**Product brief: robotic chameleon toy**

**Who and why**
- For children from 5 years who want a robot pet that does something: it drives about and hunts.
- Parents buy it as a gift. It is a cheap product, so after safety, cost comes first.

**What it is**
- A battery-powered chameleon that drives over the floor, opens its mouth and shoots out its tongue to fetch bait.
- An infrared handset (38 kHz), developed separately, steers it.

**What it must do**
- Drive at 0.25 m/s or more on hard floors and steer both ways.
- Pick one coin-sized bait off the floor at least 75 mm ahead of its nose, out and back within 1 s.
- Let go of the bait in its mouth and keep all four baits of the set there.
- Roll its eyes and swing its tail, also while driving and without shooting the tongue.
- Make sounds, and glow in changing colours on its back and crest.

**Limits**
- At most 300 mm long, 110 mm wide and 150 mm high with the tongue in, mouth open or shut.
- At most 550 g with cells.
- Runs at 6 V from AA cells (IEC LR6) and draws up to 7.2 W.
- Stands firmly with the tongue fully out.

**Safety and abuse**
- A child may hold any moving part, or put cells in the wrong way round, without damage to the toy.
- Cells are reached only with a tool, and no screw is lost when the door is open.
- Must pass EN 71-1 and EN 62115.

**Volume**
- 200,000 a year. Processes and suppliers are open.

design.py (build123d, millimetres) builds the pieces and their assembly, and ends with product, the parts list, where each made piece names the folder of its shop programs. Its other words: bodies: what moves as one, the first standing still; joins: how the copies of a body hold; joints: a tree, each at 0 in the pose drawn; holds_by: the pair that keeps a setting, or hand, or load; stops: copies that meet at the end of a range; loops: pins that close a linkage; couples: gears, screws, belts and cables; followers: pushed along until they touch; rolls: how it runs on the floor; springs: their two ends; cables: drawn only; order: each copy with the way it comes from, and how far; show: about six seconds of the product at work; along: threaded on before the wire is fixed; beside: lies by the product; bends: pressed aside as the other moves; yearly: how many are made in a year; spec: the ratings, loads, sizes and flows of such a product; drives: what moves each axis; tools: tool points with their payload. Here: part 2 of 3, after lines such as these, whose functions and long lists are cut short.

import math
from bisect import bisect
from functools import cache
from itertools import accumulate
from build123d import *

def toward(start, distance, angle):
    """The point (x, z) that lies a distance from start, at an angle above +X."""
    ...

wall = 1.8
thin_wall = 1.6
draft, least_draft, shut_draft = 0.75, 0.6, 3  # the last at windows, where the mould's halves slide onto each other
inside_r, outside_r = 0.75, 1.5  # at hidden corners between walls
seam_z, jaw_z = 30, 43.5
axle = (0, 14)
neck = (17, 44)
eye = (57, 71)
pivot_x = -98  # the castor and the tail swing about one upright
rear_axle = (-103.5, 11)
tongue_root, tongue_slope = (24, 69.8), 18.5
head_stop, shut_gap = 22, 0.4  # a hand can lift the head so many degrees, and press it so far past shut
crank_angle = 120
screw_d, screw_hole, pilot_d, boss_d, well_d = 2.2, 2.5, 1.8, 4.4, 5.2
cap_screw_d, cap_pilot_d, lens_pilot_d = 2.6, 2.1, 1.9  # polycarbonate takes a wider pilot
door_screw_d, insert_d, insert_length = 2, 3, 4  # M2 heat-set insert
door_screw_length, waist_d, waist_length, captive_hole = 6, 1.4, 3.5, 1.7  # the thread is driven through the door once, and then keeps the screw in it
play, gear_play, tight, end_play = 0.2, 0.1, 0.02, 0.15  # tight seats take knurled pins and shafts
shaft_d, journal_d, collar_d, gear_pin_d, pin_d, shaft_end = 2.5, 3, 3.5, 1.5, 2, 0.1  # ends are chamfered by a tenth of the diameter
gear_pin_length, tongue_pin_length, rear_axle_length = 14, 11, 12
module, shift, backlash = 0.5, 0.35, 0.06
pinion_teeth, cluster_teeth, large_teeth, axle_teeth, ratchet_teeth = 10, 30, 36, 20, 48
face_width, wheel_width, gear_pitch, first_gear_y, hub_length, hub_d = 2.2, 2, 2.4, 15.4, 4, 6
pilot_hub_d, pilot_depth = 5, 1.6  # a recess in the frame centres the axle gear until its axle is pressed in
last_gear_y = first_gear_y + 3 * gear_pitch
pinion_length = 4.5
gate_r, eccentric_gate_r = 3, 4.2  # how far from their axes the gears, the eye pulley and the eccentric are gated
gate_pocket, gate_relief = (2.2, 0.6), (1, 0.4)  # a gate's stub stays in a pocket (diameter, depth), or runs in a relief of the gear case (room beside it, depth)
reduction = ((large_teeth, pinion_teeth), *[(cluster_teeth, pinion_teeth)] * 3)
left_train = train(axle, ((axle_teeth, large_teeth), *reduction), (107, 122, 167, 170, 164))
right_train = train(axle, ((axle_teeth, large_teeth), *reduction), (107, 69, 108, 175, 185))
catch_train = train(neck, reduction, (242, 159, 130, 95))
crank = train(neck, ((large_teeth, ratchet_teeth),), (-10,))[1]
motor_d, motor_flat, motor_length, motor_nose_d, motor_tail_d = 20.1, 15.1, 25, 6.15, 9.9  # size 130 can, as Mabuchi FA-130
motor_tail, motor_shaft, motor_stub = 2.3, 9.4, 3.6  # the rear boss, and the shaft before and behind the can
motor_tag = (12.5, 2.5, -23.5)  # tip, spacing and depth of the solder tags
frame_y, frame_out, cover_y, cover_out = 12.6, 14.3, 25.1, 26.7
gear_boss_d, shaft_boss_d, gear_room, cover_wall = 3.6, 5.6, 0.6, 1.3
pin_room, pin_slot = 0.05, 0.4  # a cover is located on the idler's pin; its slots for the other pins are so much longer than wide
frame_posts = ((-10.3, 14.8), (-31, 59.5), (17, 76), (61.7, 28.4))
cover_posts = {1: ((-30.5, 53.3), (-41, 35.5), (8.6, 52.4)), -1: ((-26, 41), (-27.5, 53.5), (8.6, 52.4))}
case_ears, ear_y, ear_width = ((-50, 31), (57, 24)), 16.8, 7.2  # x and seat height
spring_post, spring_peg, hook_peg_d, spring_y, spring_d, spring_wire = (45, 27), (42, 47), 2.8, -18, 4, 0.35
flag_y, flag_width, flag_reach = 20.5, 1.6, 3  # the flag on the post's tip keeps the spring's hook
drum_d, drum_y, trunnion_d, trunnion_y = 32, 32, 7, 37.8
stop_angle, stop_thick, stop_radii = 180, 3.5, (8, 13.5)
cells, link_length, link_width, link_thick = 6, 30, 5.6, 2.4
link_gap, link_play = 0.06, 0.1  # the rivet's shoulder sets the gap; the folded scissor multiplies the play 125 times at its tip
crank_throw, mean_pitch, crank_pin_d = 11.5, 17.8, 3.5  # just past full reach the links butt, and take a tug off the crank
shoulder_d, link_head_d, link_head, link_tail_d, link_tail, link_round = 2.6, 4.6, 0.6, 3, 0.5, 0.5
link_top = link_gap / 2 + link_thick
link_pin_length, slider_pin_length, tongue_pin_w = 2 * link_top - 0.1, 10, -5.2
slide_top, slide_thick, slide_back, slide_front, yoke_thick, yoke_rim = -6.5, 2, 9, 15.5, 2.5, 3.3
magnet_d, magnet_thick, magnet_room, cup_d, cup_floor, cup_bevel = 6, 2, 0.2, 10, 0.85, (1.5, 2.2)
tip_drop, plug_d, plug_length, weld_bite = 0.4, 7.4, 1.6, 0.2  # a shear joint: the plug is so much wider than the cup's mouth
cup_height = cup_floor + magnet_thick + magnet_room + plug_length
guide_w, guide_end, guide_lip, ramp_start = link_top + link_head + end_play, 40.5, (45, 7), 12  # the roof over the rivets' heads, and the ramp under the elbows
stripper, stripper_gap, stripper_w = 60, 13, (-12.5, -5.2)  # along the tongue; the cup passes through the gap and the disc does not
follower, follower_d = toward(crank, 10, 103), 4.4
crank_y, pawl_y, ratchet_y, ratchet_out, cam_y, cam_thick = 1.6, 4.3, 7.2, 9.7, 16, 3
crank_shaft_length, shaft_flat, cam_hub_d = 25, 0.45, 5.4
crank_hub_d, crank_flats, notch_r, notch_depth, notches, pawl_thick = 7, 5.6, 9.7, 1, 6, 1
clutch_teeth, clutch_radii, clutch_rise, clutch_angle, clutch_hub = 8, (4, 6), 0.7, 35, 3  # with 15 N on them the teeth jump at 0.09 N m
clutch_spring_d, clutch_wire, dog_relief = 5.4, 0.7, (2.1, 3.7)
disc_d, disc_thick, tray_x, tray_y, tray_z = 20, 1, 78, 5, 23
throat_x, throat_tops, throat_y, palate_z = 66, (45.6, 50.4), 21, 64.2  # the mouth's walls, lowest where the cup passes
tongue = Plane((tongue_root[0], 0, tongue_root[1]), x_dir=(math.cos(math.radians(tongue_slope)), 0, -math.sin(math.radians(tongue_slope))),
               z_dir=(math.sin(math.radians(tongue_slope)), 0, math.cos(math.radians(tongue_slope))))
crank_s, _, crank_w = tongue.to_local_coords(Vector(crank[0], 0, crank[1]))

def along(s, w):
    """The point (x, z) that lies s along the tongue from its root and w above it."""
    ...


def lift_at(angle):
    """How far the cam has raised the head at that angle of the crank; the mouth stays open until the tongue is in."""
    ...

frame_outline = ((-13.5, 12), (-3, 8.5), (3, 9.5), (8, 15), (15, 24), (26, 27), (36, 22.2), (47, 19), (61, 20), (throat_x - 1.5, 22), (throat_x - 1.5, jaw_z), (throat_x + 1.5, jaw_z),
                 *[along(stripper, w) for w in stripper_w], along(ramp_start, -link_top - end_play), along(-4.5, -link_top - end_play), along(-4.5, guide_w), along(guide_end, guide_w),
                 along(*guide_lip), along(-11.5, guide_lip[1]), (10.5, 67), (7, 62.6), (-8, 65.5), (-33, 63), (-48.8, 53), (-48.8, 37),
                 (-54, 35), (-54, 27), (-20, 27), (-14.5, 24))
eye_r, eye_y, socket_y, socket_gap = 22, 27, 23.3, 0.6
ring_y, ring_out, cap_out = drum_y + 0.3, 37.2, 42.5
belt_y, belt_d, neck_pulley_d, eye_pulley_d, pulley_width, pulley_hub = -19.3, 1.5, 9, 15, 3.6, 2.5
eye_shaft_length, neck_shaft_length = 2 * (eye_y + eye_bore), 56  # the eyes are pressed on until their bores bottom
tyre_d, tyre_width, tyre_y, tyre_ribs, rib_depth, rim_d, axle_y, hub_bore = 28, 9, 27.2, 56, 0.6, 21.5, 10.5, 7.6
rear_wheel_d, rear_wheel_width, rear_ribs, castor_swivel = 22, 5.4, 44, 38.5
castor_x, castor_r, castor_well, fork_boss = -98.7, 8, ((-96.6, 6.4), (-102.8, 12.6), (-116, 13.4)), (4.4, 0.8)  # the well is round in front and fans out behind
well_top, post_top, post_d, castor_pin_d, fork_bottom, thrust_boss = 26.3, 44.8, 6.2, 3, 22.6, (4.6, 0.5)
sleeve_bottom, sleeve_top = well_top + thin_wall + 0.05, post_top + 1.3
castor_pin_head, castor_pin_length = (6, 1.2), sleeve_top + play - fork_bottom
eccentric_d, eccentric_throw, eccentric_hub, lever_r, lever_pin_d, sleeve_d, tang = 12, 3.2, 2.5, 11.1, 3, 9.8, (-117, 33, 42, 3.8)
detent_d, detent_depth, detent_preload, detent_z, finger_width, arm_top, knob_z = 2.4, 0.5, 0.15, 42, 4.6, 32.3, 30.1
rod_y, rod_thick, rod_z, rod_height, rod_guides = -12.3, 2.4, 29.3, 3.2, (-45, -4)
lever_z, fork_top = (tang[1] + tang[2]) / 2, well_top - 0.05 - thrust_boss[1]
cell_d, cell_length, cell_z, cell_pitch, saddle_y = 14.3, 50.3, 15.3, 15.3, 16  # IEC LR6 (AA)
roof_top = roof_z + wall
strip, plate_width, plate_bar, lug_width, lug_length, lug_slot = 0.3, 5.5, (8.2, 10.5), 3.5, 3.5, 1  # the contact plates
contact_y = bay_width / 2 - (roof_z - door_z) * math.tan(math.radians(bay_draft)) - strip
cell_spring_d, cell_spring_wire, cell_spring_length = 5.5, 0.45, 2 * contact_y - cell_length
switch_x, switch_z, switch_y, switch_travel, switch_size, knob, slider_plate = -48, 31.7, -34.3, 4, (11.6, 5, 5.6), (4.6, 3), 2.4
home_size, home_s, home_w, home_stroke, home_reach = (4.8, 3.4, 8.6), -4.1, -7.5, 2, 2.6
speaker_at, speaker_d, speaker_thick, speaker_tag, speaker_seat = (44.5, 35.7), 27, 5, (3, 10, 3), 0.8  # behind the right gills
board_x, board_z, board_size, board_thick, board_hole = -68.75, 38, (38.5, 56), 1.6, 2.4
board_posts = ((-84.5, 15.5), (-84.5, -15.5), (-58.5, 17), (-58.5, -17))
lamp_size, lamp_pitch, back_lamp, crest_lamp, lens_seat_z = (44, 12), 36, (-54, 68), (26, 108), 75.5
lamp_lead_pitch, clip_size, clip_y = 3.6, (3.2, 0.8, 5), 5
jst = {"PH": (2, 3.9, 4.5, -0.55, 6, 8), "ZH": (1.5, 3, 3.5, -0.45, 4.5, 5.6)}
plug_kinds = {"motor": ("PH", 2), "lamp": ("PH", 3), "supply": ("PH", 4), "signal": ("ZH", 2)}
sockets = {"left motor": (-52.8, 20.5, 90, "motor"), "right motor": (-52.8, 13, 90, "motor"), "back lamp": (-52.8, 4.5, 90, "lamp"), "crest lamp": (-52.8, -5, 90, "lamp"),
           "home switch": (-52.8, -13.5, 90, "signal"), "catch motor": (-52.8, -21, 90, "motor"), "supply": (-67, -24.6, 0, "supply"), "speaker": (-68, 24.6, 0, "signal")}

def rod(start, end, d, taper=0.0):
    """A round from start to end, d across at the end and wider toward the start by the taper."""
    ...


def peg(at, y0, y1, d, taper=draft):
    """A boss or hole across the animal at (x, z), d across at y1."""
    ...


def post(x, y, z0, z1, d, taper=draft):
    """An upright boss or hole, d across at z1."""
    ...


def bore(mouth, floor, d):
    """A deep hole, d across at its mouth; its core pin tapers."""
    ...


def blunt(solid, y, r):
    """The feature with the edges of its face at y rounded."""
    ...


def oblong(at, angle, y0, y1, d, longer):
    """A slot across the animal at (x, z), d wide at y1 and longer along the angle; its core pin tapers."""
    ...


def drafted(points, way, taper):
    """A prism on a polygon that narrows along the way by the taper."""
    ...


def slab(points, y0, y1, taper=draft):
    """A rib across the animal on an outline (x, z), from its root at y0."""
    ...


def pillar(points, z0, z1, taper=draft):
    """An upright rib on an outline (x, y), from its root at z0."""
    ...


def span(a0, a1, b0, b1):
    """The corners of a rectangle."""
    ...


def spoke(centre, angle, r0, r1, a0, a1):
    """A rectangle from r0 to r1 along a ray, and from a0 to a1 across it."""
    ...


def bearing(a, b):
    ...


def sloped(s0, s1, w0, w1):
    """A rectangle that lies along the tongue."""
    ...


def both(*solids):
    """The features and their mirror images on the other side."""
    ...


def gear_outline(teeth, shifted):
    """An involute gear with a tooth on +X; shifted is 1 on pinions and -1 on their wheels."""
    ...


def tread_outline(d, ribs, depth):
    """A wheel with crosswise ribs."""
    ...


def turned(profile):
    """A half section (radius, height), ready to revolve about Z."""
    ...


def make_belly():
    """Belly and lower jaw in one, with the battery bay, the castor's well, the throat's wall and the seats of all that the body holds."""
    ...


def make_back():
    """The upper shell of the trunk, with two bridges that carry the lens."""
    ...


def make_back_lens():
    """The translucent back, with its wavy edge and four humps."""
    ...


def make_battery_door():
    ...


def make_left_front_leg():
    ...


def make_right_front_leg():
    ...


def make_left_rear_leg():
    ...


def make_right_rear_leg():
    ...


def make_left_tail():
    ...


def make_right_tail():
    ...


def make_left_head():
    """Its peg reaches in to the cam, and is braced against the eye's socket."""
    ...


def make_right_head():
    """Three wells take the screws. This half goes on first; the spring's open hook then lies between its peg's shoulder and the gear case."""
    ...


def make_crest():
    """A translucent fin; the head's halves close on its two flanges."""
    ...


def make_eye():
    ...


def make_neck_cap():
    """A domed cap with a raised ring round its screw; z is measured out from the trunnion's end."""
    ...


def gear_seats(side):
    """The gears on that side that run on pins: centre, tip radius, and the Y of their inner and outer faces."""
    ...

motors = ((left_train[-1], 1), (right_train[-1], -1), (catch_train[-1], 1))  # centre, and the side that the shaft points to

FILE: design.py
home_pegs = [along(home_s - home_size[0] / 2, home_w + dw) for dw in (-2.5, 2.5)]


def flag_window(y, grow=0.0):
    """The core reaches through the frame here, to the underside of the flag."""
    half = flag_width / 2 + 0.5 + grow
    return (slab(spoke(spring_post, -90, 0, flag_reach + 0.6 + grow, -half, half), frame_y - 1, y, shut_draft) - peg(spring_post, 0, 30, hook_peg_d - 2 * grow, 0)).solid()


def stub_relief(at, y, r):
    """A shallow recess in the inner face at y, in which a gate's stub goes round at the radius r."""
    room, depth = gate_relief
    return peg(at, y - 0.1, y + depth, 2 * (r + room) - 0.4, 30)


def frame(side):
    """Half of the gear case: it cradles the motors and guides the tongue, and the gear pins stand on its outer face."""
    groove = (slide_top + 0.05, slide_top - slide_thick - 0.05)
    (rear_x, rear_z), (mid_x, mid_z), (front_x, front_z) = (at for at, _ in motors)
    flat, root, foot, hub_y = motor_flat / 2 + 0.05, frame_y + 0.3, frame_out - 0.3, last_gear_y - hub_length - end_play
    with BuildPart() as half:
        add(slab(frame_outline, frame_y, frame_out, 0))
        # Inside: posts, motor cradles, the tongue's roof, socket and grooves, the throat, and the shoulder that strips the disc
        add([peg(at, root, 0, boss_d + 0.2) for at in frame_posts] + [peg(axle, root, axle_y, shaft_boss_d)])
        add([slab(points, root, frame_y - 3, 0) for points in (
            span(rear_x - flat - 1.2, rear_x - flat, rear_z - 6, rear_z + 6), span(rear_x + flat, mid_x - flat, mid_z - 6, mid_z + 4), span(mid_x + flat, mid_x + flat + 1.2, mid_z - 6, mid_z),
            span(front_x - 6, front_x + 6, front_z - flat - 1.2, front_z - flat), span(front_x - 6, front_x + 6, front_z + flat, front_z + flat + 1.2))])
        lip = [along(guide_end - 2.1, guide_w + 0.4), along(guide_end - 0.1, guide_w + 0.1), along(guide_lip[0] - 0.3, guide_lip[1] - 0.1), along(guide_lip[0] - 2.7, guide_lip[1] - 0.1)]
        add([slab(points, root, 0, least_draft) for points in (
            sloped(-7.5, guide_end - 0.3, guide_w + 0.01, guide_w + 1.8), lip, sloped(-2.9, 2.9, guide_w + 1, guide_lip[1] - 0.1), sloped(-3.2, 3.2, slide_top + 0.3, -link_top - 0.01),
            sloped(-3.2, 0.4, link_top + 0.01, guide_w + 0.8), span(throat_x - 0.9, throat_x + 0.9, jaw_z + 0.05, throat_tops[0]))])
        add([slab(points, root, stripper_gap / 2, least_draft) for points in (
            span(throat_x - 0.85, throat_x + 0.85, jaw_z + 0.5, throat_tops[1]), sloped(stripper - 1.8, stripper - 0.05, stripper_w[0] + 0.1, stripper_w[1] - 0.05))])
        add([slab(sloped(s, mean_pitch + crank_throw + slide_front + 2, w, w + 1.3), root, frame_y - 2.5, 0) for s, w in ((2, groove[0]), (-3, groove[1] - 1.3))])
        # Outside: bosses under the gears, the throat's wing, posts for the cover, and the ears that are screwed to the belly
        add([peg(at, foot, y - end_play, gear_boss_d, least_draft) for at, _, y, _ in gear_seats(side)] + [peg(axle, foot, hub_y + pilot_depth, pilot_hub_d + 2.6)])
        add(slab(span(throat_x - 0.8, throat_x + 0.8, jaw_z + 0.05, throat_tops[1]), foot, throat_y))
        add([peg(at, foot, cover_y, boss_d - 0.2, least_draft) for at in cover_posts[side]])
        add([slab(span(x - ear_width / 2 - 0.2, x + ear_width / 2 + 0.2, z - 0.04, z + wall + 0.04), foot, ear_y + 2.8, least_draft) for x, z in case_ears])
        holes = [hole for at, *_ in gear_seats(side) for hole in (peg(at, 0, 30, gear_pin_d - tight, 0), peg(at, 30, frame_y + 2.9, gear_pin_d + 0.02, least_draft))]
        holes += [peg(axle, 30, ratchet_out, shaft_d + 0.1, least_draft), peg(axle, 30, hub_y, pilot_hub_d + 0.3, 0)]
        holes += [peg(at, 30, ratchet_out, journal_d + 0.1, least_draft) for at in (neck, crank)[:2 if side > 0 else 1]]
        holes += [peg(at, 0, 30, (motor_nose_d if points == side else motor_tail_d) + gear_play, 0) for at, points in motors]
        holes += [bore((x, cover_y + 1, z), (x, frame_out + 1, z), pilot_d) for x, z in cover_posts[side]]
        holes += [bore((x, -1, z), (x, frame_y, z), pilot_d) if side > 0 else bore((x, -1, z), (x, frame_out + 1, z), screw_hole + 0.15) for x, z in frame_posts]
        holes += [rod(*[tongue.from_local_coords((0, 0, w)) for w in (tongue_pin_w - play, tongue_pin_w + tongue_pin_length + play)], shoulder_d + link_play)]
        for x, z in case_ears:
            holes += [post(x, ear_y, z - 1, z + 3, screw_hole, 0), pillar(span(x - screw_hole / 2, x + screw_hole / 2, ear_y, 25), z - 1, z + 3, 0)]
        if side > 0:  # bearings of the crank and the neck gears, pegs for the home switch, and pegs that keep the tail rod in its guides
            add([peg(crank, root, ratchet_out + end_play, shaft_boss_d), peg(crank, foot, cam_y - end_play, shaft_boss_d), peg(neck, foot, hub_y, shaft_boss_d)])
            add([peg(at, root, frame_y - home_size[1], 1.5, 0) for at in home_pegs] + [peg((x, rod_z + rod_height / 2), root, rod_y + rod_thick + play, 2.6) for x in rod_guides])
        else:  # guides of the tail rod, the post of the head's spring, and the speaker's seat with its sound holes
            add([slab(span(x - 3, x + 3, z, z + 1.2), root, frame_y - 3, 0) for x in rod_guides for z in (rod_z - 1.3, rod_z + rod_height + 0.1)])
            add([peg(neck, foot, -belt_y - pulley_width / 2 - pulley_hub - end_play, shaft_boss_d), peg(spring_post, foot, flag_y + 1.4, hook_peg_d, 0),
                 slab(spoke(spring_post, -90, 0, flag_reach, -flag_width / 2, flag_width / 2), flag_y, flag_y + 1.4, 0), peg(speaker_at, root, frame_y - 2.8, speaker_d + 2.6, 0)])
            holes.append((stub_relief(neck, frame_y, eccentric_gate_r) - peg(neck, frame_out, frame_y - 1, shaft_boss_d - 0.4, 10)).solid())  # the bearing keeps its length
            holes += [flag_window(frame_out + 1), peg(speaker_at, 5, frame_y - speaker_seat, speaker_d + play, 0), peg(speaker_at, 5, frame_y, speaker_d - 2, 0)]
            holes += [peg(toward(speaker_at, r, angle), frame_y - 1, frame_out + 1, 2.6, 0) for r in (5, 9.5) for angle in range(-30, 211, 48)]
        add(holes, mode=Mode.SUBTRACT)
        if side < 0:
            mirror(about=Plane.XZ, mode=Mode.REPLACE)
    return half.part


def make_left_frame():
    return frame(1)


def make_right_frame():
    return frame(-1)


def boss_roots(piece, y):
    """The edges where round bosses stand on the face at y."""
    return piece.edges().filter_by_position(Axis.Y, y - 0.01, y + 0.01).filter_by(GeomType.CIRCLE).filter_by(lambda edge: edge.is_closed and edge.radius < trunnion_d)


def cover(side):
    """A lobed lid over the gears, with the neck's drum and the trunnion on which the head turns."""
    pinion_r, root = module * (pinion_teeth / 2 + 1 + shift), cover_y + 0.3
    lobes = [(at, r) for at, r, *_ in gear_seats(side)] + [(axle, module * (axle_teeth / 2 + 1 + shift)), ((left_train if side > 0 else right_train)[-1], pinion_r + 0.3)]
    lobes += [(at, boss_d / 2 - 0.1) for at in cover_posts[side]]
    idler, *clusters = [at for at, *_ in gear_seats(side)]
    with BuildPart() as lid:
        add([peg(at, cover_out, frame_out, 2 * (r + gear_room + cover_wall - 0.2), 1) for at, r in lobes])
        fillet(lid.edges().filter_by(GeomType.BSPLINE), inside_r)  # where the lobes meet
        fillet(lid.edges().group_by(Axis.Y)[-1], outside_r)
        add([blunt(peg(at, cover_y, frame_out - 1, 2 * (r + gear_room), -1), cover_y, gear_room) for at, r in lobes], mode=Mode.SUBTRACT)
        openings = [slab([(9, 23.6), (21, 32.4), (30, 32.4), (30, 10), (9, 10)], cover_out + 1, 10, -1), slab(span(-10, 10, 0, 13), last_gear_y - 0.6, 10, -1)]
        openings += [peg(at, frame_y + motor_stub + 0.5, 10, motor_tail_d + 1, 0) for at, points in motors if points != side]
        if side > 0:
            openings += [peg(neck, cover_y, 10, 2 * (module * large_teeth / 2 + 1.9), -1), peg(catch_train[-1], cover_y, 10, 2 * (pinion_r + 1.3), -1)]
        add(openings, mode=Mode.SUBTRACT)
        add([peg(neck, cover_y, drum_y, drum_d - 0.2), peg(axle, root, cover_out + 1.8, shaft_boss_d)])
        add(blunt(peg(neck, drum_y + 1, cover_out, drum_d - 2 * cover_wall - 0.4), cover_out, 0.5), mode=Mode.SUBTRACT)  # a screw's head lies beside this corner
        add([peg(neck, root, trunnion_y, trunnion_d - 0.1, least_draft), peg(neck, root, ring_y - end_play, trunnion_d + 2)])
        fillet(boss_roots(lid, cover_out), inside_r)
        add(slab(spoke(neck, stop_angle + head_stop, 3, drum_d / 2 - 0.9, 0, stop_thick - 1), cover_out - 0.3, drum_y - 0.2, least_draft))  # stops the head
        add([peg(at, root, y + end_play, gear_boss_d, least_draft) for at, _, _, y in gear_seats(side)])
        # The slots point at the idler's pin: shrinkage moves the pins along them, and their flanks back the pins against the teeth's push
        holes = [peg(idler, 10, cover_out, gear_pin_d + pin_room, least_draft), *[oblong(at, bearing(idler, at), 10, cover_out, gear_pin_d + gear_play, pin_slot) for at in clusters]]
        holes += [stub_relief(axle, cover_y, gate_r), *[peg(at, cover_y - 1, cover_out, screw_hole, 0) for at in cover_posts[side]]]
        holes += [peg(axle, 30, 24, journal_d + 0.15, least_draft), peg(neck, 10, neck_shaft_length / 2 + end_play, shaft_d + 0.15, least_draft), bore((neck[0], trunnion_y + 1, neck[1]), (neck[0], trunnion_y - 8, neck[1]), cap_pilot_d)]
        if side > 0:  # an arm carries the bearing of the cam's hub
            arm = [toward(at, 4, angle) for at, angle in ((toward(neck, 14, -10), 80), (toward(neck, 14, -10), -100), (crank, -100), (crank, 80))]
            add([slab(arm, cover_y, cover_out, 0), peg(crank, cover_y - 1.5, cover_out, cam_hub_d + 3.2, 0)])
            holes += [peg(crank, 10, 28, cam_hub_d + 0.15, least_draft), stub_relief(neck, cover_y, gate_r)]
        else:
            add(peg(neck, root, -belt_y + pulley_width / 2 + end_play, shaft_boss_d))
            fillet(boss_roots(lid, cover_y).sort_by_distance((neck[0], cover_y, neck[1]))[0], inside_r)
        add(holes, mode=Mode.SUBTRACT)
        if side < 0:
            mirror(about=Plane.XZ, mode=Mode.REPLACE)
    return lid.part


def make_left_cover():
    return cover(1)


def make_right_cover():
    return cover(-1)


# ---- Gears

def gate_well():
    """The pocket round a pin gate, in a gear's underside or the eye pulley's flat side."""
    d, depth = gate_pocket
    return post(gate_r, 0, -0.1, depth, d - 0.2, 10)


def spur(teeth, shifted, width, bore, hub=0.0, across_hub=hub_d):
    """A plain gear from z = 0 up, with its hub below."""
    with BuildPart() as gear:
        extrude(gear_outline(teeth, shifted), amount=width)
        if hub:
            Cylinder(across_hub / 2, hub, align=(Align.CENTER, Align.CENTER, Align.MAX))
        Hole(bore / 2)
        chamfer(gear.edges().filter_by(GeomType.CIRCLE).filter_by(lambda edge: abs(edge.radius - bore / 2) < 0.01), 0.2)
    return gear.part


def make_motor_pinion():
    return spur(pinion_teeth, 1, pinion_length, pin_d - 2 * tight)


def make_idler_gear():
    with BuildPart() as gear:
        add(spur(large_teeth, -1, face_width, gear_pin_d + gear_play))
        add(gate_well(), mode=Mode.SUBTRACT)
    return gear.part


def make_axle_gear():
    return spur(axle_teeth, 1, face_width, shaft_d - tight, hub_length, pilot_hub_d)


def make_neck_gear():
    return spur(large_teeth, -1, face_width, shaft_d - tight, hub_length)


def face_teeth(grow=0.0):
    """The clutch's ring of ridges, hanging from z = 0."""
    tip, foot = 0.2, 0.2 + grow + clutch_rise / math.tan(math.radians(clutch_angle))
    inner, outer, low = clutch_radii[0] - 3 * grow, clutch_radii[1] + 3 * grow, -clutch_rise - 2 * grow
    ridge = drafted([(inner, y, z) for y, z in ((-foot, 0), (-tip, low), (tip, low), (foot, 0))], (outer - inner, 0, 0), 0)
    return [ridge.rotate(Axis.Z, 360 * k / clutch_teeth) for k in range(clutch_teeth)]


def make_clutch_gear():
    """Loose on the neck shaft; a spring holds its grooves on the dog's ridges, and they jump when the tongue is held."""
    with BuildPart() as gear:
        add(spur(large_teeth, -1, face_width, collar_d + gear_play, clutch_hub))
        with Locations((0, 0, face_width)):
            add(face_teeth(0.04), mode=Mode.SUBTRACT)
    return gear.part


def make_clutch_dog():
    with BuildPart() as dog:
        Cylinder(clutch_radii[1] + 0.3, face_width, align=(Align.CENTER, Align.CENTER, Align.MIN))
        Cylinder(shaft_boss_d / 2, frame_y - end_play - ratchet_out, align=(Align.CENTER, Align.CENTER, Align.MIN))
        add(face_teeth())
        (inner, outer), depth = dog_relief, gate_pocket[1]  # clears the stub of the clutch gear's gate
        revolve(turned([(inner, 0), (outer, 0), (outer - 0.1, depth), (inner + 0.1, depth)]), axis=Axis.Z, mode=Mode.SUBTRACT)
        Hole((journal_d - tight) / 2)
    return dog.part


def make_cluster_gear():
    with BuildPart() as gear:
        extrude(gear_outline(cluster_teeth, -1), amount=wheel_width)
        extrude(gear_outline(pinion_teeth, 1), amount=gear_pitch + face_width)
        Hole((gear_pin_d + gear_play) / 2)
        chamfer(gear.edges().filter_by(GeomType.CIRCLE).filter_by(lambda edge: edge.radius < 1 and edge.is_closed), 0.2)
        add(gate_well(), mode=Mode.SUBTRACT)
    return gear.part


def make_ratchet_gear():
    """Turning one way it takes the crank along by the pawls; the other way it works only the eyes and the tail."""
    step, floor = 360 / notches, ratchet_y - pawl_y
    with BuildPart() as gear:
        extrude(gear_outline(ratchet_teeth, 1).moved(Pos(0, 0, floor - 0.4)), amount=ratchet_out - ratchet_y + 0.4)
        Cylinder(notch_r + 1.4, floor, align=(Align.CENTER, Align.CENTER, Align.MIN))
        with BuildSketch():
            with BuildLine():
                for k in range(notches):
                    ramp = [toward((0, 0), notch_r - notch_depth * part, step * (k + part)) for part in (0, 0.5, 1)]
                    ThreePointArc(*ramp)
                    Line(ramp[-1], toward((0, 0), notch_r, step * (k + 1)))
            make_face()
        extrude(amount=floor, mode=Mode.SUBTRACT)
        Hole((journal_d + gear_play) / 2)
    return gear.part


def flatted(grow):
    """The crank's hub, with two flats."""
    with BuildSketch() as hub:
        Circle(crank_hub_d / 2 + grow)
        Rectangle(crank_flats + 2 * grow, 2 * crank_hub_d, mode=Mode.INTERSECT)
    return hub.sketch


def make_pawl_spring():
    """Two springy arms on a ring, each thickening toward a wide spoke. Driving, they bow out and lie against the ratchet's wall."""
    outer = ((0.2, notch_r - 0.05), (55, 8.6), (135, 7.9))
    inner = ((0.2, notch_r - 0.05 - pawl_thick), (55, 8.6 - pawl_thick - 0.1), (108, 6.7))
    point = lambda angle, r: toward((0, 0), r, angle)
    with BuildPart() as pawl:
        with BuildSketch() as outline:
            with BuildLine():
                ThreePointArc(*[point(*p) for p in outer])
                ThreePointArc(*[point(*p) for p in inner])
                Line(point(*outer[0]), point(*inner[0]))
                Polyline(point(*outer[2]), point(148, 3.8), point(106, 3.8), point(*inner[2]))
            arm = make_face()
            add(arm, rotation=180)
            add(flatted(1.2))
            fillet([v for v in outline.vertices() if abs(math.hypot(v.X, v.Y) - inner[2][1]) < 0.01], 0.7)
            add(flatted(-tight), mode=Mode.SUBTRACT)
        extrude(amount=ratchet_y - pawl_y - end_play)
    return pawl.part


def keyed_bore(turn=0.0):
    """The crank shaft's section, with its flat turned so far from +X; the flats time the cam to the crank."""
    r = (journal_d - tight) / 2
    with BuildSketch() as section:
        Circle(r)
        with Locations(Rot(0, 0, turn) * Pos(-shaft_flat, 0)):
            Rectangle(2 * r, 2 * journal_d, mode=Mode.INTERSECT)
    return section.sketch


def make_crank():
    """z = 0 is the face from which the pin stands, on +X."""
    thick = pawl_y - crank_y - end_play
    with BuildPart() as arm:
        with BuildSketch():
            Circle(crank_hub_d / 2 + 1.3)
            with Locations((crank_throw / 2, 0)):
                SlotCenterToCenter(crank_throw, 5)
        extrude(amount=thick)
        extrude(flatted(0), amount=ratchet_y - crank_y - end_play)
        with Locations((crank_throw, 0)):
            Cylinder(crank_pin_d / 2, 2 * crank_y - 0.2, align=(Align.CENTER, Align.CENTER, Align.MAX))
        extrude(keyed_bore(), amount=ratchet_y, mode=Mode.SUBTRACT)
    return arm.part


def make_cam():
    """Lifts the head while the tongue is out; its valley holds the crank at home, and its hub runs in the cover."""
    def follower_at(angle):
        x, z = toward(neck, math.dist(follower, neck), bearing(neck, follower) + lift_at(angle))
        return Vector(x - crank[0], crank[1] - z).rotate(Axis.Z, -angle)

    rim = []
    for angle in range(0, 360, 5):
        tangent = (follower_at(angle + 1) - follower_at(angle - 1)).normalized()
        rim.append(follower_at(angle) + Vector(tangent.Y, -tangent.X) * (follower_d / 2 - 0.1))
    with BuildPart() as cam:
        with BuildSketch():
            with BuildLine():
                Spline(rim, periodic=True)
            make_face()
        extrude(amount=cam_thick, dir=(0, 0, 1))
        add(post(0, 0, cam_thick - 1, crank_y + crank_shaft_length - cam_y, cam_hub_d, least_draft))
        extrude(keyed_bore(tongue_slope - 180), amount=crank_shaft_length, mode=Mode.SUBTRACT)
    return cam.part


def pulley(d, bore):
    """A pulley for the round belt; the groove's middle is at z = 0 and the hub is below."""
    r, half = d / 2, pulley_width / 2
    with BuildPart() as wheel:
        revolve(turned([(bore / 2, 0.1 - half - pulley_hub), (bore / 2 + 0.1, -half - pulley_hub), (hub_d / 2 - 0.3, -half - pulley_hub), (hub_d / 2 - 0.3, -half), (r + 0.6, -half), (r + 0.6, -0.95), (r - belt_d / 2, -0.72),
                        (r - belt_d / 2, 0.72), (r + 0.6, 0.95), (r + 0.6, half), (bore / 2, half)]), axis=Axis.Z)
    return wheel.part


def make_neck_pulley():
    return pulley(neck_pulley_d, shaft_d - tight)


def make_eye_pulley():
    """The pocket for its gate's stub is on the flat side, close to the eye's socket."""
    with BuildPart() as wheel:
        add(pulley(eye_pulley_d, shaft_d - tight))
        add(Pos(0, 0, pulley_width / 2) * Rot(180, 0, 0) * gate_well(), mode=Mode.SUBTRACT)
    return wheel.part


# Stepped shafts: each diameter, and the Y at which it ends. What is pressed on stops at a shoulder
axle_steps = ((shaft_d, last_gear_y + face_width), (journal_d, tyre_y + hub_bore))
neck_steps = ((shaft_d, belt_y + pulley_width / 2 + pulley_hub), (journal_d, rod_y + rod_thick + eccentric_hub), (collar_d, ratchet_out),
              (journal_d, last_gear_y - hub_length), (shaft_d, neck_shaft_length / 2))
crank_seats = ((0, ratchet_y - end_play - crank_y), (cam_y - crank_y, crank_shaft_length))


def shaft_section(steps, start=0.0):
    """Half of a shaft with chamfered ends, from z = 0 up."""
    (first, _), (last, end) = steps[0], steps[-1]
    levels = [first * shaft_end, *[y - start for _, y in steps[:-1]], end - start - last * shaft_end]
    sides = [(d / 2, z) for (d, _), low, high in zip(steps, levels, levels[1:]) for z in (low, high)]
    return [(0, 0), (first * (0.5 - shaft_end), 0), *sides, (last * (0.5 - shaft_end), end - start), (0, end - start)]


def shaft(steps, start=0.0):
    with BuildPart() as wire:
        revolve(turned(shaft_section(steps, start)), axis=Axis.Z)
    return wire.part


def make_gear_pin():
    return shaft([(gear_pin_d, gear_pin_length)])


def make_tongue_pin():
    return shaft([(shoulder_d, tongue_pin_length)])


def make_rear_axle():
    return shaft([(pin_d, rear_axle_length)])


def make_axle():
    return shaft(axle_steps, axle_y)


def make_crank_shaft():
    """Crank and cam sit on two flats in line, and stop where these end."""
    with BuildPart() as wire:
        add(shaft([(journal_d, crank_shaft_length)]))
        add([pillar(span(journal_d / 2 - shaft_flat, journal_d, -journal_d, journal_d), low, high, 0) for low, high in crank_seats], mode=Mode.SUBTRACT)
    return wire.part


def make_neck_shaft():
    return shaft(neck_steps, -neck_shaft_length / 2)


def make_eye_shaft():
    return shaft([(shaft_d, eye_shaft_length)])


# ---- Tongue

def bar_outline(places):
    with BuildSketch() as outline:
        with Locations(((places[0] + places[-1]) / 2, 0)):
            SlotCenterToCenter(places[-1] - places[0], link_width)
    return outline.sketch


def rivet_holes(places):
    """The rivets are tight in the lower links, and their tails are peened in a recess underneath."""
    return [hole for x in places for hole in (post(x, 0, 0, link_thick, pin_d - tight, 0), post(x, 0, -5, link_tail + 0.1, link_tail_d + 0.4, 0))]


def link(places, holes, upper):
    """A round-ended link along X, with its outer edges rounded."""
    with BuildPart() as bar:
        extrude(bar_outline(places), amount=link_thick)
        fillet(bar.edges().group_by(Axis.Z)[-1 if upper else 0], link_round)
        add(holes, mode=Mode.SUBTRACT)
    return bar.part


def upper_bar(places):
    """It turns on the rivets' shoulders."""
    return link(places, [post(x, 0, 0, link_thick, shoulder_d + link_play, 0) for x in places], True)


def make_lower_link():
    places = (-link_length / 2, 0, link_length / 2)
    return link(places, rivet_holes(places), False)


def make_upper_link():
    return upper_bar((-link_length / 2, 0, link_length / 2))


def make_root_link():
    return link((0, link_length / 2), [post(0, 0, 0, link_thick, shoulder_d - tight, 0), *rivet_holes([link_length / 2])], False)


def make_short_link():
    return upper_bar((0, link_length / 2))

def make_tip_link():
    """Deeper than the others, so that its plug and the cup pass under the next link when the tongue is folded."""
    places = (-link_length / 2, 0)
    with BuildPart() as bar:
        with BuildSketch(Plane.XY.offset(-tip_drop)):
            add(bar_outline(places))
        extrude(amount=tip_drop + link_thick)
        add(post(0, 0, -tip_drop, -tip_drop - plug_length, plug_d, 0))
        chamfer(bar.edges().group_by(Axis.Z)[0], 0.3)
        add(rivet_holes(places), mode=Mode.SUBTRACT)
    return bar.part


def pin_section(head_d, head, shoulder, d, length):
    """Half of a headed pin, with z = 0 under the head; shoulder: the diameter and length of its thicker part."""
    r, step = shoulder[0] / 2, -shoulder[1]
    return [(0, -length), (d / 2 - 0.2, -length), (d / 2, 0.3 - length), (d / 2, step), (r, step), (r, 0), (head_d / 2, 0), (head_d / 2, 0.75 * head), (head_d / 2 - 0.25 * head, head), (0, head)]


def rivet_section(length):
    return pin_section(link_head_d, link_head, (shoulder_d, link_thick + link_gap), pin_d, length)


def make_link_pin():
    """A shoulder rivet, as set."""
    grip = link_tail - link_pin_length
    with BuildPart() as pin:
        revolve(turned([(0, -link_pin_length), (link_tail_d / 2 - 0.2, -link_pin_length), (link_tail_d / 2, 0.2 - link_pin_length), (link_tail_d / 2, grip), (pin_d / 2, grip),
                        *rivet_section(link_pin_length)[3:]]), axis=Axis.Z)
    return pin.part


def make_slider_pin():
    """Its shank goes on into the slider, and the roof keeps it down."""
    with BuildPart() as pin:
        revolve(turned(rivet_section(slider_pin_length)), axis=Axis.Z)
    return pin.part


def make_magnet_cup():
    """The plug is welded down its mouth as far as the step, clear of the magnet. The bevel rides over a disc's rim."""
    r, pocket, mouth, step = cup_d / 2, magnet_d / 2 + 0.05, (plug_d - weld_bite) / 2, cup_height - plug_length
    with BuildPart() as cup:
        revolve(turned([(0, 0), (r - cup_bevel[0], 0), (r, cup_bevel[1]), (r, cup_height), (plug_d / 2 + 0.05, cup_height), (plug_d / 2 + 0.05, cup_height - 0.5), (mouth, cup_height - 0.65),
                        (mouth, step), (pocket, step), (pocket, cup_floor), (0, cup_floor)]), axis=Axis.Z)
    return cup.part


def make_slider():
    """Carries the first crossing of the tongue; the crank's pin runs in its yoke. X lies along the tongue, from that crossing."""
    slot_s, reach = crank_s - mean_pitch, frame_y - link_play
    slot_r = (crank_pin_d + play) / 2
    with BuildPart() as slider:
        add(both(slab(span(-slide_back, slide_front, slide_top - slide_thick - 0.1, slide_top + 0.1), 0, reach, least_draft)))
        with BuildSketch(Plane.XZ):
            with Locations((slot_s, crank_w)):
                SlotCenterToCenter(2 * crank_throw, 2 * (slot_r + yoke_rim) - play, rotation=90)
            with Locations((slot_s, (crank_w + slide_top - 1) / 2)):
                Rectangle(2 * (slot_r + yoke_rim) - play, slide_top - 1 - crank_w)
        extrude(amount=yoke_thick / 2, both=True)
        add(post(0, 0, slide_top - 1, -link_top - 0.05, 5, 0))
        with BuildSketch(Plane.XZ):
            with Locations((slot_s, crank_w)):
                SlotCenterToCenter(2 * crank_throw + 0.4, 2 * slot_r, rotation=90)
        extrude(amount=yoke_thick, both=True, mode=Mode.SUBTRACT)
        add(post(0, 0, link_top - slider_pin_length - 0.4, 0, pin_d + link_play, 0), mode=Mode.SUBTRACT)
    return slider.part


def make_bait_disc():
    with BuildPart() as disc:
        Cylinder(disc_d / 2, disc_thick, align=(Align.CENTER, Align.CENTER, Align.MIN))
        fillet(disc.edges().filter_by(GeomType.CIRCLE), 0.3)
    return disc.part


# ---- Tail drive

def make_eccentric():
    with BuildPart() as sheave:
        with Locations((eccentric_throw, 0)):
            Cylinder(eccentric_d / 2, rod_thick, align=(Align.CENTER, Align.CENTER, Align.MIN))
        add(post(0, 0, 1, rod_thick + eccentric_hub, clutch_spring_d, least_draft))  # the clutch's spring stands on it
        Hole((journal_d - tight) / 2)
    return sheave.part


def make_tail_rod():
    """The eccentric works in its front fork, and the arm's knob in its rear notch."""
    wide, narrow, top, rim = (eccentric_d + play) / 2, (lever_pin_d + play) / 2, rod_z + rod_height, 2.2
    x, floor, sole, tip = neck[0], neck[1] - eccentric_d / 2 - eccentric_throw - 0.4, sleeve_bottom + 0.15, pivot_x - narrow - 1.8
    with BuildPart() as bar:
        with BuildSketch(Plane.XZ.offset(-rod_y)) as outline:
            Polygon((tip, sole), (pivot_x + 2 * rim, sole), (pivot_x + 4 * rim, rod_z), (x + wide - 2, rod_z), (x + wide + rim, floor), (x + wide + rim, neck[1] + 4.5), (x + wide, neck[1] + 4.5),
                    (x + wide, floor), (x - wide, floor), (x - wide, neck[1] + 4.5), (x - wide - rim, neck[1] + 4.5), (x - wide - rim, floor), (x - wide - 2 * rim, top),
                    (pivot_x + narrow, top), (pivot_x + narrow, knob_z - play), (pivot_x - narrow, knob_z - play), (pivot_x - narrow, top), (tip + 0.7, top), (tip, top - 1.5), align=None)
            fillet(outline.vertices(), 0.3)
        extrude(amount=rod_thick, dir=(0, 1, 0))
    return bar.part


detent_r = sleeve_d / 2 - 0.05 - detent_depth + detent_d / 2


def make_tail_lever():
    """A closed sleeve on the belly's post, with the tang that carries the tail and two grooves for the arm's detent."""
    tang_x, low, high, thick = tang
    with BuildPart() as lever:
        revolve(turned([(0, sleeve_bottom), (sleeve_d / 2 - 0.1, sleeve_bottom), (sleeve_d / 2, lever_z), (sleeve_d / 2 - 0.1, sleeve_top), (0, sleeve_top)]), axis=Axis.Z)
        add([pillar(span(tang_x - pivot_x, -3.5, -thick / 2, thick / 2), lever_z, z, least_draft) for z in (low, high)])
        add([post(0, 0, sleeve_bottom, post_top + 0.1, post_d + play, least_draft), post(0, 0, post_top, sleeve_top, castor_pin_d + play, 0),
             *both(post(0, detent_r, sleeve_top, detent_z, detent_d, least_draft))], mode=Mode.SUBTRACT)
    return lever.part


def opposed(solid):
    """A feature drawn on +X, turned to either side."""
    return [solid.rotate(Axis.Z, turn) for turn in (90, -90)]


def finger_taper(inner):
    """The width of a finger, from that radius outward; it narrows toward its tip."""
    return pillar(span(inner, 10, -finger_width / 2, finger_width / 2), arm_top, sleeve_top, shut_draft)


def make_tail_arm():
    """A ring on the lever's sleeve, with the knob that the rod works. Two springy fingers press into the sleeve's grooves from opposite sides,
    so that the ring cannot rock out of them; they click out when the tail is held."""
    bore, half, nose_z, top = sleeve_d / 2 + 0.05, finger_width / 2, detent_z + play, sleeve_top - 0.7
    with BuildPart() as arm:
        add([post(0, 0, arm_top, sleeve_bottom, 2 * (bore + 1.1), least_draft), *opposed(pillar(span(bore - 1.5, bore + 1.35, -half - 1.6, half + 1.6), arm_top, sleeve_bottom, least_draft))])
        with BuildSketch(Plane.XY.offset(knob_z)):
            with Locations((0, -lever_r)):
                Circle(lever_pin_d / 2)
                Rectangle(1.6, lever_r - bore, align=(Align.CENTER, Align.MIN))
        extrude(amount=arm_top - knob_z)
        relief = [(0, sleeve_bottom), (bore + 0.2, sleeve_bottom), (bore + 0.15, arm_top), (0, arm_top)]  # the core reaches the nose through it
        add([post(0, 0, sleeve_bottom, arm_top, 2 * bore, least_draft), *opposed(slab(relief, -half - 0.4, half + 0.4, 0))], mode=Mode.SUBTRACT)
        finger = [(bore + 0.15, arm_top), (bore + 1.35, arm_top), (bore + 0.95, top), (bore + 0.08, top), (bore + 0.04, nose_z)]
        add(opposed((slab(finger, -3, 3, 0) & finger_taper(0)).solid()))
        nose = revolve(turned([(0, nose_z), (detent_d / 2, nose_z), (detent_d / 2 - 0.03, top - 1), (0.45, top - 0.2), (0, top - 0.2)]), axis=Axis.Z, mode=Mode.PRIVATE)
        add(opposed((nose.moved(Pos(detent_r - detent_preload, 0, 0)) & pillar(span(0, bore + 0.5, -half, half), arm_top, top, 0)).solid()))
    return arm.part


# ---- Wheels

def make_tyre():
    """Its bore is 3.5% under the rim, onto which it is stretched."""
    with BuildPart() as tyre:
        extrude(tread_outline(tyre_d, tyre_ribs, rib_depth), amount=tyre_width)
        add(post(0, 0, 0, tyre_width, 0.965 * rim_d, least_draft), mode=Mode.SUBTRACT)
    return tyre.part


def make_wheel_hub():
    """Pressed on until its bore bottoms on the axle."""
    r, web, bore = rim_d / 2, 4.4, (journal_d - tight) / 2
    with BuildPart() as hub:
        revolve(turned([(bore + 0.3, 1.5), (2.9, 1.5), (3, web), (r - 1.5, web), (r - 1.4, 0), (r, 0), (r - 0.09, tyre_width - 0.3), (r - 0.4, tyre_width), (r - 2, tyre_width), (r - 2.3, web + thin_wall),
                        (3, web + thin_wall), (2.9, tyre_width), (0, tyre_width), (0, hub_bore), (bore, hub_bore), (bore, 1.8)]), axis=Axis.Z)
    return hub.part


def make_rear_wheel():
    """Gated on its web, where the stub lies clear of the fork."""
    half, r = rear_wheel_width / 2, rear_wheel_d / 2
    with BuildPart() as wheel:
        extrude(tread_outline(rear_wheel_d, rear_ribs, 0.4), amount=half, both=True)
        for side in (-1, 1):
            revolve(turned([(2.5, side * half), (2.6, side), (r - 2.3, side), (r - 2.2, side * half)]), axis=Axis.Z, mode=Mode.SUBTRACT)
        Hole((pin_d + play) / 2)
    return wheel.part


def make_castor_fork():
    """X = 0 is its upright pivot; the wheel trails behind it. The toy's weight bears on the small boss round the pin."""
    trail, inner, top = rear_axle[0] - pivot_x, rear_wheel_width / 2 + play, fork_top
    cheek_outline = [(trail - 4.5, top), (trail - 3, rear_axle[1] - 2), (trail - 1, rear_axle[1] - 3.5), (trail + 1.5, rear_axle[1] - 3.5), (trail + 3.5, rear_axle[1] - 1), (4, top)]
    with BuildPart() as fork:
        add(pillar(span(trail - 4.6, 4.2, -inner - 2.6, inner + 2.6), top, fork_bottom))
        add(both((slab(cheek_outline, 0, 8, 0) & pillar(span(-20, 20, inner - 0.15, inner + 2.45), top - 1, 5, least_draft)).solid()))
        add([post(0, 0, top - 1, top + thrust_boss[1], thrust_boss[0], 0), *both(peg((trail, rear_axle[1]), inner + 1, inner + 2.3 + fork_boss[1], fork_boss[0], 0))])
        add([post(0, 0, fork_bottom - 1, top + 1, shaft_d - tight, 0), peg((trail, rear_axle[1]), -8, 8, pin_d - tight, 0)], mode=Mode.SUBTRACT)
    return fork.part


castor_pin_section = pin_section(*castor_pin_head, (castor_pin_d, sleeve_top + play - fork_top - thrust_boss[1]), shaft_d, castor_pin_length)


def make_castor_pin():
    """Pressed into the fork as far as its shoulder; its head keeps the tail's lever on the post."""
    with BuildPart() as pin:
        revolve(turned(castor_pin_section), axis=Axis.Z)
    return pin.part


# ---- Electrics

bridge_places = (-cell_pitch / 2, cell_pitch / 2)


def contact_outline(places, top):
    """A plate (x, z) with a leg at each cell's end and a lug on each leg; z = 0 is the top of the bay's roof."""
    half, lug, (low, bar) = plate_width / 2, lug_width / 2, (z - roof_top for z in plate_bar)
    legs = [point for x in places for point in ((x - half, bar), (x - half, -wall), (x - lug, -wall), (x - lug, top), (x + lug, top), (x + lug, -wall), (x + half, -wall), (x + half, bar))]
    return [(places[0] - half, low), *legs[1:-1], (places[-1] + half, low)]


def contact(places):
    """It lies on the bay's end wall; its lugs go through the roof and are folded down on it."""
    with BuildPart() as piece:
        add(slab(contact_outline(places, -strip), contact_y, contact_y + strip, 0))
        with BuildSketch(Plane.YZ):
            with Locations((contact_y - strip, -strip)):
                Circle(2 * strip)
                Circle(strip, mode=Mode.SUBTRACT)
                Rectangle(2 * strip, 2 * strip, align=Align.MIN, mode=Mode.INTERSECT)
            with Locations((contact_y - strip, 0)):
                Rectangle(lug_length, strip, align=(Align.MAX, Align.MIN))
        lug = extrude(amount=lug_width / 2, both=True, mode=Mode.PRIVATE)
        with Locations(*[(x, 0) for x in places]):
            add(lug)
    return piece.part


def make_bridge_contact():
    return contact(bridge_places)


def make_end_contact():
    return contact((0,))


def make_switch_slider():
    """z = 0 lies on the switch; the knob stands out through the flank."""
    with BuildPart() as slider:
        with BuildSketch(Plane.XY.offset(slider_plate)):
            RectangleRounded(2 * switch_travel + knob[0] + 1.5, 6, 1)
        extrude(amount=1.2)
        add(pillar(span(-2.5, 2.5, -2.5, 2.5), 3, 0.3))
        add(pillar(span(-knob[0] / 2, knob[0] / 2, -knob[1] / 2, knob[1] / 2), 3.6, 8.2))
        add(pillar(span(-1.22, 1.22, -1.22, 1.22), 0, 2.5, 0), mode=Mode.SUBTRACT)
    return slider.part


def make_main_board():
    with BuildPart() as board:
        with BuildSketch():
            RectangleRounded(*board_size, 3)
            with Locations(*[(x - board_x, y) for x, y in board_posts]):
                Circle(board_hole / 2, mode=Mode.SUBTRACT)
        extrude(amount=board_thick)
    return board.part


def make_lamp_board():
    with BuildPart() as board:
        with BuildSketch():
            RectangleRounded(*lamp_size, 2)
            with GridLocations(lamp_pitch, 0, 2, 1):
                Circle(board_hole / 2, mode=Mode.SUBTRACT)
        extrude(amount=board_thick)
    return board.part


# ---- Bought parts

def make_screw(d, length):
    """A pan-head screw with a cross recess: M2 with a waist for the door, the others pointed, for plastics."""
    head_r, height, tip_r, point = {2: (2, 1.6, 0.75, 0.25), 2.2: (2.1, 1.83, 0.2, 1.76), 2.6: (2.45, 2.16, 0.2, 2.08)}[d]
    shank = [(d / 2, -waist_length), (waist_d / 2, -waist_length), (waist_d / 2, 0)] if d == door_screw_d else [(d / 2, 0)]
    with BuildPart() as screw:
        revolve(turned([(0, -length), (tip_r, -length), (d / 2, point - length), *shank, (head_r, 0), (head_r, 0.58 * height), (0.67 * head_r, height), (0, height)]), axis=Axis.Z)
        with BuildSketch(Plane.XY.offset(height)):
            Rectangle(d, 0.5)
            Rectangle(0.5, d)
        extrude(amount=-0.55 * height, mode=Mode.SUBTRACT)
    return screw.part


def make_insert():
    with BuildPart() as insert:
        Cylinder(insert_d / 2, insert_length, align=(Align.CENTER, Align.CENTER, Align.MAX))
        Hole(door_screw_d / 2)
    return insert.part


def make_magnet():
    with BuildPart() as magnet:
        Cylinder(magnet_d / 2, magnet_thick, align=(Align.CENTER, Align.CENTER, Align.MIN))
        chamfer(magnet.edges().filter_by(GeomType.CIRCLE), 0.2)
    return magnet.part


def make_cell():
    r = cell_d / 2
    with BuildPart() as cell:
        revolve(turned([(0, 0), (r - 0.4, 0), (r, 0.5), (r, 48.6), (r - 0.4, 49.1), (2.55, 49.1), (2.55, cell_length), (0, cell_length)]), axis=Axis.Z)
    return cell.part


def make_motor():
    """The can, with its front face at z = 0 and two solder tags on +X."""
    tip, spacing, depth = motor_tag
    with BuildPart() as can:
        with BuildSketch():
            Circle(motor_d / 2)
            Rectangle(motor_d, motor_flat, mode=Mode.INTERSECT)
        extrude(amount=-motor_length)
        Cylinder(motor_nose_d / 2, 1.6, align=(Align.CENTER, Align.CENTER, Align.MIN))
        with Locations((0, 0, -motor_length)):
            Cylinder(motor_tail_d / 2, motor_tail, align=(Align.CENTER, Align.CENTER, Align.MAX))
        with Locations(*[(tip - 2, side * spacing, depth) for side in (-1, 1)]):
            Box(4, 1.6, 0.4)
        Hole(pin_d / 2 + 0.03)
    return can.part


def make_motor_shaft():
    with BuildPart() as rotor:
        add(post(0, 0, -motor_length - motor_stub, motor_shaft, pin_d, 0))
    return rotor.part


def make_belt():
    """A round belt as stretched, from the neck pulley at the origin along +X."""
    length, r0, r1 = math.dist(neck, eye), neck_pulley_d / 2, eye_pulley_d / 2
    lean = 90 + math.degrees(math.asin((r1 - r0) / length))
    with BuildPart() as belt:
        with BuildLine() as path:
            ThreePointArc(toward((0, 0), r0, lean), (-r0, 0), toward((0, 0), r0, -lean))
            Line(toward((0, 0), r0, -lean), toward((length, 0), r1, -lean))
            ThreePointArc(toward((length, 0), r1, -lean), (length + r1, 0), toward((length, 0), r1, lean))
            Line(toward((length, 0), r1, lean), toward((0, 0), r0, lean))
        with BuildSketch(Plane(path.wire() @ 0, z_dir=path.wire() % 0)):
            Circle(belt_d / 2)
        sweep(path=path.wire())
    return belt.part


def make_power_switch():
    """Its face is z = 0; two tags stand out behind."""
    with BuildPart() as case:
        Box(switch_size[0], switch_size[2], switch_size[1], align=(Align.CENTER, Align.CENTER, Align.MAX))
        with Locations(*[(x, 0, -switch_size[1] - 1) for x in (0, 3)]):
            Box(0.4, 1.2, 3)
        Box(2.5 + switch_travel, 2.7, 2, align=(Align.CENTER, Align.CENTER, Align.MAX), mode=Mode.SUBTRACT)
    return case.part


def make_power_lever():
    with BuildPart() as lever:
        with Locations((0, 0, -1.9)):
            Box(2.5, 2.5, 4.4, align=(Align.CENTER, Align.CENTER, Align.MIN))
    return lever.part


def make_home_switch():
    """A detector switch with a long stroke; its face is x = 0 and its plunger points along +X."""
    with BuildPart() as case:
        Box(*home_size, align=(Align.MAX, Align.CENTER, Align.CENTER))
        with Locations(*[(-home_size[0] - 0.5, 0, z) for z in (-2.5, 2.5)]):
            Box(3, 0.9, 0.4)
        add([peg((-home_size[0] / 2, z), -3, 3, 1.6, 0) for z in (-2.5, 2.5)] + [rod((-3.4, 0, 0), (1, 0, 0), 1.4)], mode=Mode.SUBTRACT)
    return case.part


def make_home_plunger():
    with BuildPart() as plunger:
        add(rod((-1.2, 0, 0), (home_reach, 0, 0), 1.3))
    return plunger.part


def make_speaker():
    """Its rim lies on z = 0, with two solder pads on its back."""
    r = speaker_d / 2
    with BuildPart() as speaker:
        revolve(turned([(0, 1), (r - 1.5, 0.3), (r - 1.5, 0), (r, 0), (r, 2), (r - 1, 2.4), (8, 2.8), (8, speaker_thick), (0, speaker_thick)]), axis=Axis.Z)
        with Locations(*[(side * speaker_tag[0], *speaker_tag[1:]) for side in (-1, 1)]):
            Box(2.5, 2, 1, align=(Align.CENTER, Align.CENTER, Align.MAX))
    return speaker.part


def make_socket(series, pins):
    """JST B2B-PH-K, B3B-PH-K, B4B-PH-K or B2B-ZR, with the slot that keys its plug."""
    step, ends, width, offset, height, _ = jst[series]
    length = step * (pins - 1) + ends  # its pins, soldered through the board, are left off
    with BuildPart() as socket:
        with Locations((0, offset, 0)):
            Box(length, width, height, align=(Align.CENTER, Align.CENTER, Align.MIN))
        with Locations((0, offset, 1.2)):
            Box(length - 1, width - 1, height, align=(Align.CENTER, Align.CENTER, Align.MIN), mode=Mode.SUBTRACT)
        with Locations((0, offset + width / 2 - 0.2, 2)):
            Box(1.4, 1, height, align=(Align.CENTER, Align.CENTER, Align.MIN), mode=Mode.SUBTRACT)
    return socket.part


def make_plug(series, pins):
    """JST PHR-2, PHR-3, PHR-4 or ZHR-2."""
    step, ends, width, offset, height, top = jst[series]
    length = step * (pins - 1) + ends
    with BuildPart() as plug:
        with Locations((0, offset, 1.2)):
            Box(length - 0.97, width - 0.97, height - 0.5, align=(Align.CENTER, Align.CENTER, Align.MIN))
        with Locations((0, offset, height + 0.1)):
            Box(length - 0.1, width - 0.1, top - height - 0.1, align=(Align.CENTER, Align.CENTER, Align.MIN))
        with Locations((0, offset + width / 2 - 0.35, 2.2)):
            Box(1.2, 0.6, height - 2, align=(Align.CENTER, Align.CENTER, Align.MIN))
    return plug.part


def make_cable_clip():
    """A P-clip; its tab lies on z = 0 with the screw's hole at the origin, and its loop runs along X."""
    loop, thick, width = clip_size
    with BuildPart() as clip:
        with BuildSketch(Plane.YZ):
            Polygon(*span(-width / 2, clip_y, 0, -thick), align=None)
            with Locations((clip_y, -loop / 2 - thick)):
                Circle(loop / 2 + thick)
                Circle(loop / 2, mode=Mode.SUBTRACT)
        extrude(amount=width / 2, both=True)
        Hole(screw_hole / 2)
    return clip.part


def coil_spring(d, wire, length):
    with BuildPart() as spring:
        Cylinder(d / 2, length, align=(Align.CENTER, Align.CENTER, Align.MIN))
        Hole(d / 2 - wire)
    return spring.part


def make_head_spring(length):
    return coil_spring(spring_d, spring_wire, length)


clutch_seats = (rod_y + rod_thick + eccentric_hub, ratchet_out - face_width - clutch_hub)


def make_clutch_spring():
    return coil_spring(clutch_spring_d, clutch_wire, clutch_seats[1] - clutch_seats[0])


def make_cell_spring():
    return coil_spring(cell_spring_d, cell_spring_wire, cell_spring_length)


# ---- Places

stand = Rot(0, 0, -90)  # the animal faces -y
lift = lift_at(crank_angle)
raised = stand * Pos(neck[0], 0, neck[1]) * Rot(0, -lift, 0) * Pos(-neck[0], 0, -neck[1])
thrust = stand * tongue.location
sides = (1, -1)


def across(at, y, side=1, turn=0, base=stand):
    """At (x, z), with the piece's z toward that side and its x at an angle above +X."""
    return base * Pos(at[0], y, at[1]) * Rot(-90 * side, 0, 0) * Rot(0, 0, -side * turn)


def upright(x, y, z, side=1, base=stand):
    return base * Pos(x, y, z) * Rot(90 - 90 * side, 0, 0)


def meshed(centres, teeth, turn=0):
    """How each gear of a train is turned, so that its teeth stand in the gaps of the one before."""
    turns = [turn]
    for a, b, (teeth_a, teeth_b) in zip(centres, centres[1:], teeth):
        turns.append(bearing(a, b) + 180 + 180 / teeth_b - (turns[-1] - bearing(a, b)) * teeth_a / teeth_b)
    return turns


# Each motor's train: its three clusters and its pinion as (centre, turn), and the side that they lie on
wheel_teeth = ((axle_teeth, large_teeth), *reduction)
wheel_trains = [(list(zip(centres, meshed(centres, wheel_teeth))), side) for centres, side in ((left_train, 1), (right_train, -1))]
trains = [(gears[2:], side) for gears, side in wheel_trains] + [(list(zip(catch_train, meshed(catch_train, reduction)))[1:], 1)]
motor_places = [across(at, side * frame_y, side, turn) for (at, side), turn in zip(motors, (90, 90, 0))]
crank_turn = 180 - tongue_slope - crank_angle
transfer_turn = meshed((crank, neck), ((ratchet_teeth, large_teeth),), crank_turn)[1]

pitch = mean_pitch - crank_throw * math.cos(math.radians(crank_angle))
splay = math.degrees(math.acos(pitch / link_length))
crossings = [(k * pitch, 0) for k in range(cells + 1)]
elbows = {side: [((k + 0.5) * pitch, side * link_length / 2 * math.sin(math.radians(splay))) for k in range(cells)] for side in sides}
lower = [thrust * Pos(s, 0, -link_top) * Rot(0, 0, splay) for s, _ in crossings]
upper = [thrust * Pos(s, 0, link_gap / 2) * Rot(0, 0, -splay) for s, _ in crossings]
cup_w = -link_top - tip_drop - cup_height
cup_place = lower[-1] * Pos(0, 0, cup_w + link_top)
landing = along(cells * (mean_pitch + crank_throw), cup_w)[0]

raised_peg = toward(neck, math.dist(neck, spring_peg), bearing(neck, spring_peg) + lift)
spring_ends = [toward(a, hook_peg_d / 2, bearing(a, b)) for a, b in ((spring_post, raised_peg), (raised_peg, spring_post))]
speaker_place = across(speaker_at, speaker_seat - frame_y, 1, -70)
home_place = thrust * Pos(home_s, frame_y - home_size[1] / 2, home_w)
slider_place = across((switch_x + switch_travel / 2, switch_z), switch_y, -1)
socket_places = {name: upright(x, y, board_z + board_thick) * Rot(0, 0, turn) for name, (x, y, turn, _) in sockets.items()}
plugs = {kind: [name for name in sockets if sockets[name][3] == kind] for kind in plug_kinds}


if __name__ == "__main__":
    short_screw, screw, lens_screw, long_screw = (make_screw(screw_d, length) for length in (8, 9.5, 16, 22))
    cap_screw, gear_pin = make_screw(cap_screw_d, 8), make_gear_pin()
    eye_dome, neck_cap, tyre, hub, stub, disc, cell = make_eye(), make_neck_cap(), make_tyre(), make_wheel_hub(), make_axle(), make_bait_disc(), make_cell()
    motor, rotor, pinion, cluster, idler, axle_gear = make_motor(), make_motor_shaft(), make_motor_pinion(), make_cluster_gear(), make_idler_gear(), make_axle_gear()
    lower_link, upper_link, short_link, link_pin = make_lower_link(), make_upper_link(), make_short_link(), make_link_pin()
    bridge_contact, end_contact, cell_spring, lamp_board = make_bridge_contact(), make_end_contact(), make_cell_spring(), make_lamp_board()
    socket, plug = ({kind: make(*plug_kinds[kind]) for kind in plugs} for make in (make_socket, make_plug))
    assembly = Compound(children=[
        stand * make_belly(),  # Belly-1
        stand * make_back(),  # Back-1
        stand * make_back_lens(),  # Back lens-1
        stand * make_battery_door(),  # Battery door-1
        stand * make_left_front_leg(),  # Left front leg-1
        stand * make_right_front_leg(),  # Right front leg-1
        stand * make_left_rear_leg(),  # Left rear leg-1
        stand * make_right_rear_leg(),  # Right rear leg-1
        stand * make_left_tail(),  # Left tail-1
        stand * make_right_tail(),  # Right tail-1
        raised * make_left_head(),  # Left head-1
        raised * make_right_head(),  # Right head-1
        raised * make_crest(),  # Crest-1
        *[across(eye, side * eye_y, side, base=raised) * eye_dome for side in sides],  # Eye
        *[across(neck, side * trunnion_y, side) * neck_cap for side in sides],  # Neck cap
        stand * make_left_frame(),  # Left frame-1
        stand * make_right_frame(),  # Right frame-1
        stand * make_left_cover(),  # Left cover-1
        stand * make_right_cover(),  # Right cover-1
        *[place * motor for place in motor_places],  # Motor
        *[place * rotor for place in motor_places],  # Motor shaft
        *[across(gears[3][0], side * (first_gear_y - play), side, gears[3][1]) * pinion for gears, side in trains],  # Motor pinion
        *[across(at, side * (first_gear_y + k * gear_pitch), side, turn) * cluster for gears, side in trains for k, (at, turn) in enumerate(gears[2::-1])],  # Cluster gear
        *[across(gears[1][0], side * last_gear_y, side, gears[1][1]) * idler for gears, side in wheel_trains],  # Idler gear
        *[across(at, side * (cover_out - gear_pin_length), side) * gear_pin for side in sides for at, *_ in gear_seats(side)],  # Gear pin
        *[across(axle, side * last_gear_y, side) * axle_gear for side in sides],  # Axle gear
        *[across(axle, side * axle_y, side) * stub for side in sides],  # Axle
        *[across(axle, side * tyre_y, side) * hub for side in sides],  # Wheel hub
        *[across(axle, side * tyre_y, side) * tyre for side in sides],  # Tyre
        across(neck, -neck_shaft_length / 2) * make_neck_shaft(),  # Neck shaft-1
        across(neck, last_gear_y) * make_neck_gear(),  # Neck gear-1
        across(neck, ratchet_out, 1, transfer_turn) * make_clutch_dog(),  # Clutch dog-1
        across(neck, ratchet_out - face_width, 1, transfer_turn) * make_clutch_gear(),  # Clutch gear-1
        across(neck, clutch_seats[0]) * make_clutch_spring(),  # Clutch spring-1
        across(neck, rod_y, 1, 90) * make_eccentric(),  # Eccentric-1
        across(neck, belt_y, -1) * make_neck_pulley(),  # Neck pulley-1
        across(neck, belt_y, 1, bearing(neck, eye), raised) * make_belt(),  # Belt-1
        across(eye, belt_y, -1, base=raised) * make_eye_pulley(),  # Eye pulley-1
        across(eye, -eye_shaft_length / 2, base=raised) * make_eye_shaft(),  # Eye shaft-1
        across(crank, pawl_y, 1, crank_turn) * make_ratchet_gear(),  # Ratchet gear-1
        across(crank, pawl_y, 1, crank_turn) * make_pawl_spring(),  # Pawl spring-1
        across(crank, crank_y, 1, crank_turn) * make_crank(),  # Crank-1
        across(crank, crank_y, 1, crank_turn) * make_crank_shaft(),  # Crank shaft-1
        across(crank, cam_y, 1, -crank_angle) * make_cam(),  # Cam-1
        across(spring_ends[0], spring_y, 1, bearing(*spring_ends)) * Rot(0, 90, 0) * make_head_spring(math.dist(*spring_ends)),  # Head spring-1
        thrust * Pos(pitch, 0, 0) * make_slider(),  # Slider-1
        lower[0] * make_root_link(),  # Root link-1
        *[place * lower_link for place in lower[1:-1]],  # Lower link
        lower[-1] * make_tip_link(),  # Tip link-1
        upper[0] * short_link,  # Short link-1
        *[place * upper_link for place in upper[1:-1]],  # Upper link
        upper[-1] * Rot(0, 0, 180) * short_link,  # Short link-2
        *[thrust * Pos(s, y, link_top) * link_pin for s, y in elbows[1] + elbows[-1] + crossings[2:]],  # Link pin
        upright(0, 0, tongue_pin_w, 1, thrust) * make_tongue_pin(),  # Tongue pin-1
        upright(pitch, 0, link_top, 1, thrust) * make_slider_pin(),  # Slider pin-1
        cup_place * make_magnet_cup(),  # Magnet cup-1
        cup_place * Pos(0, 0, cup_floor) * make_magnet(),  # Magnet-1
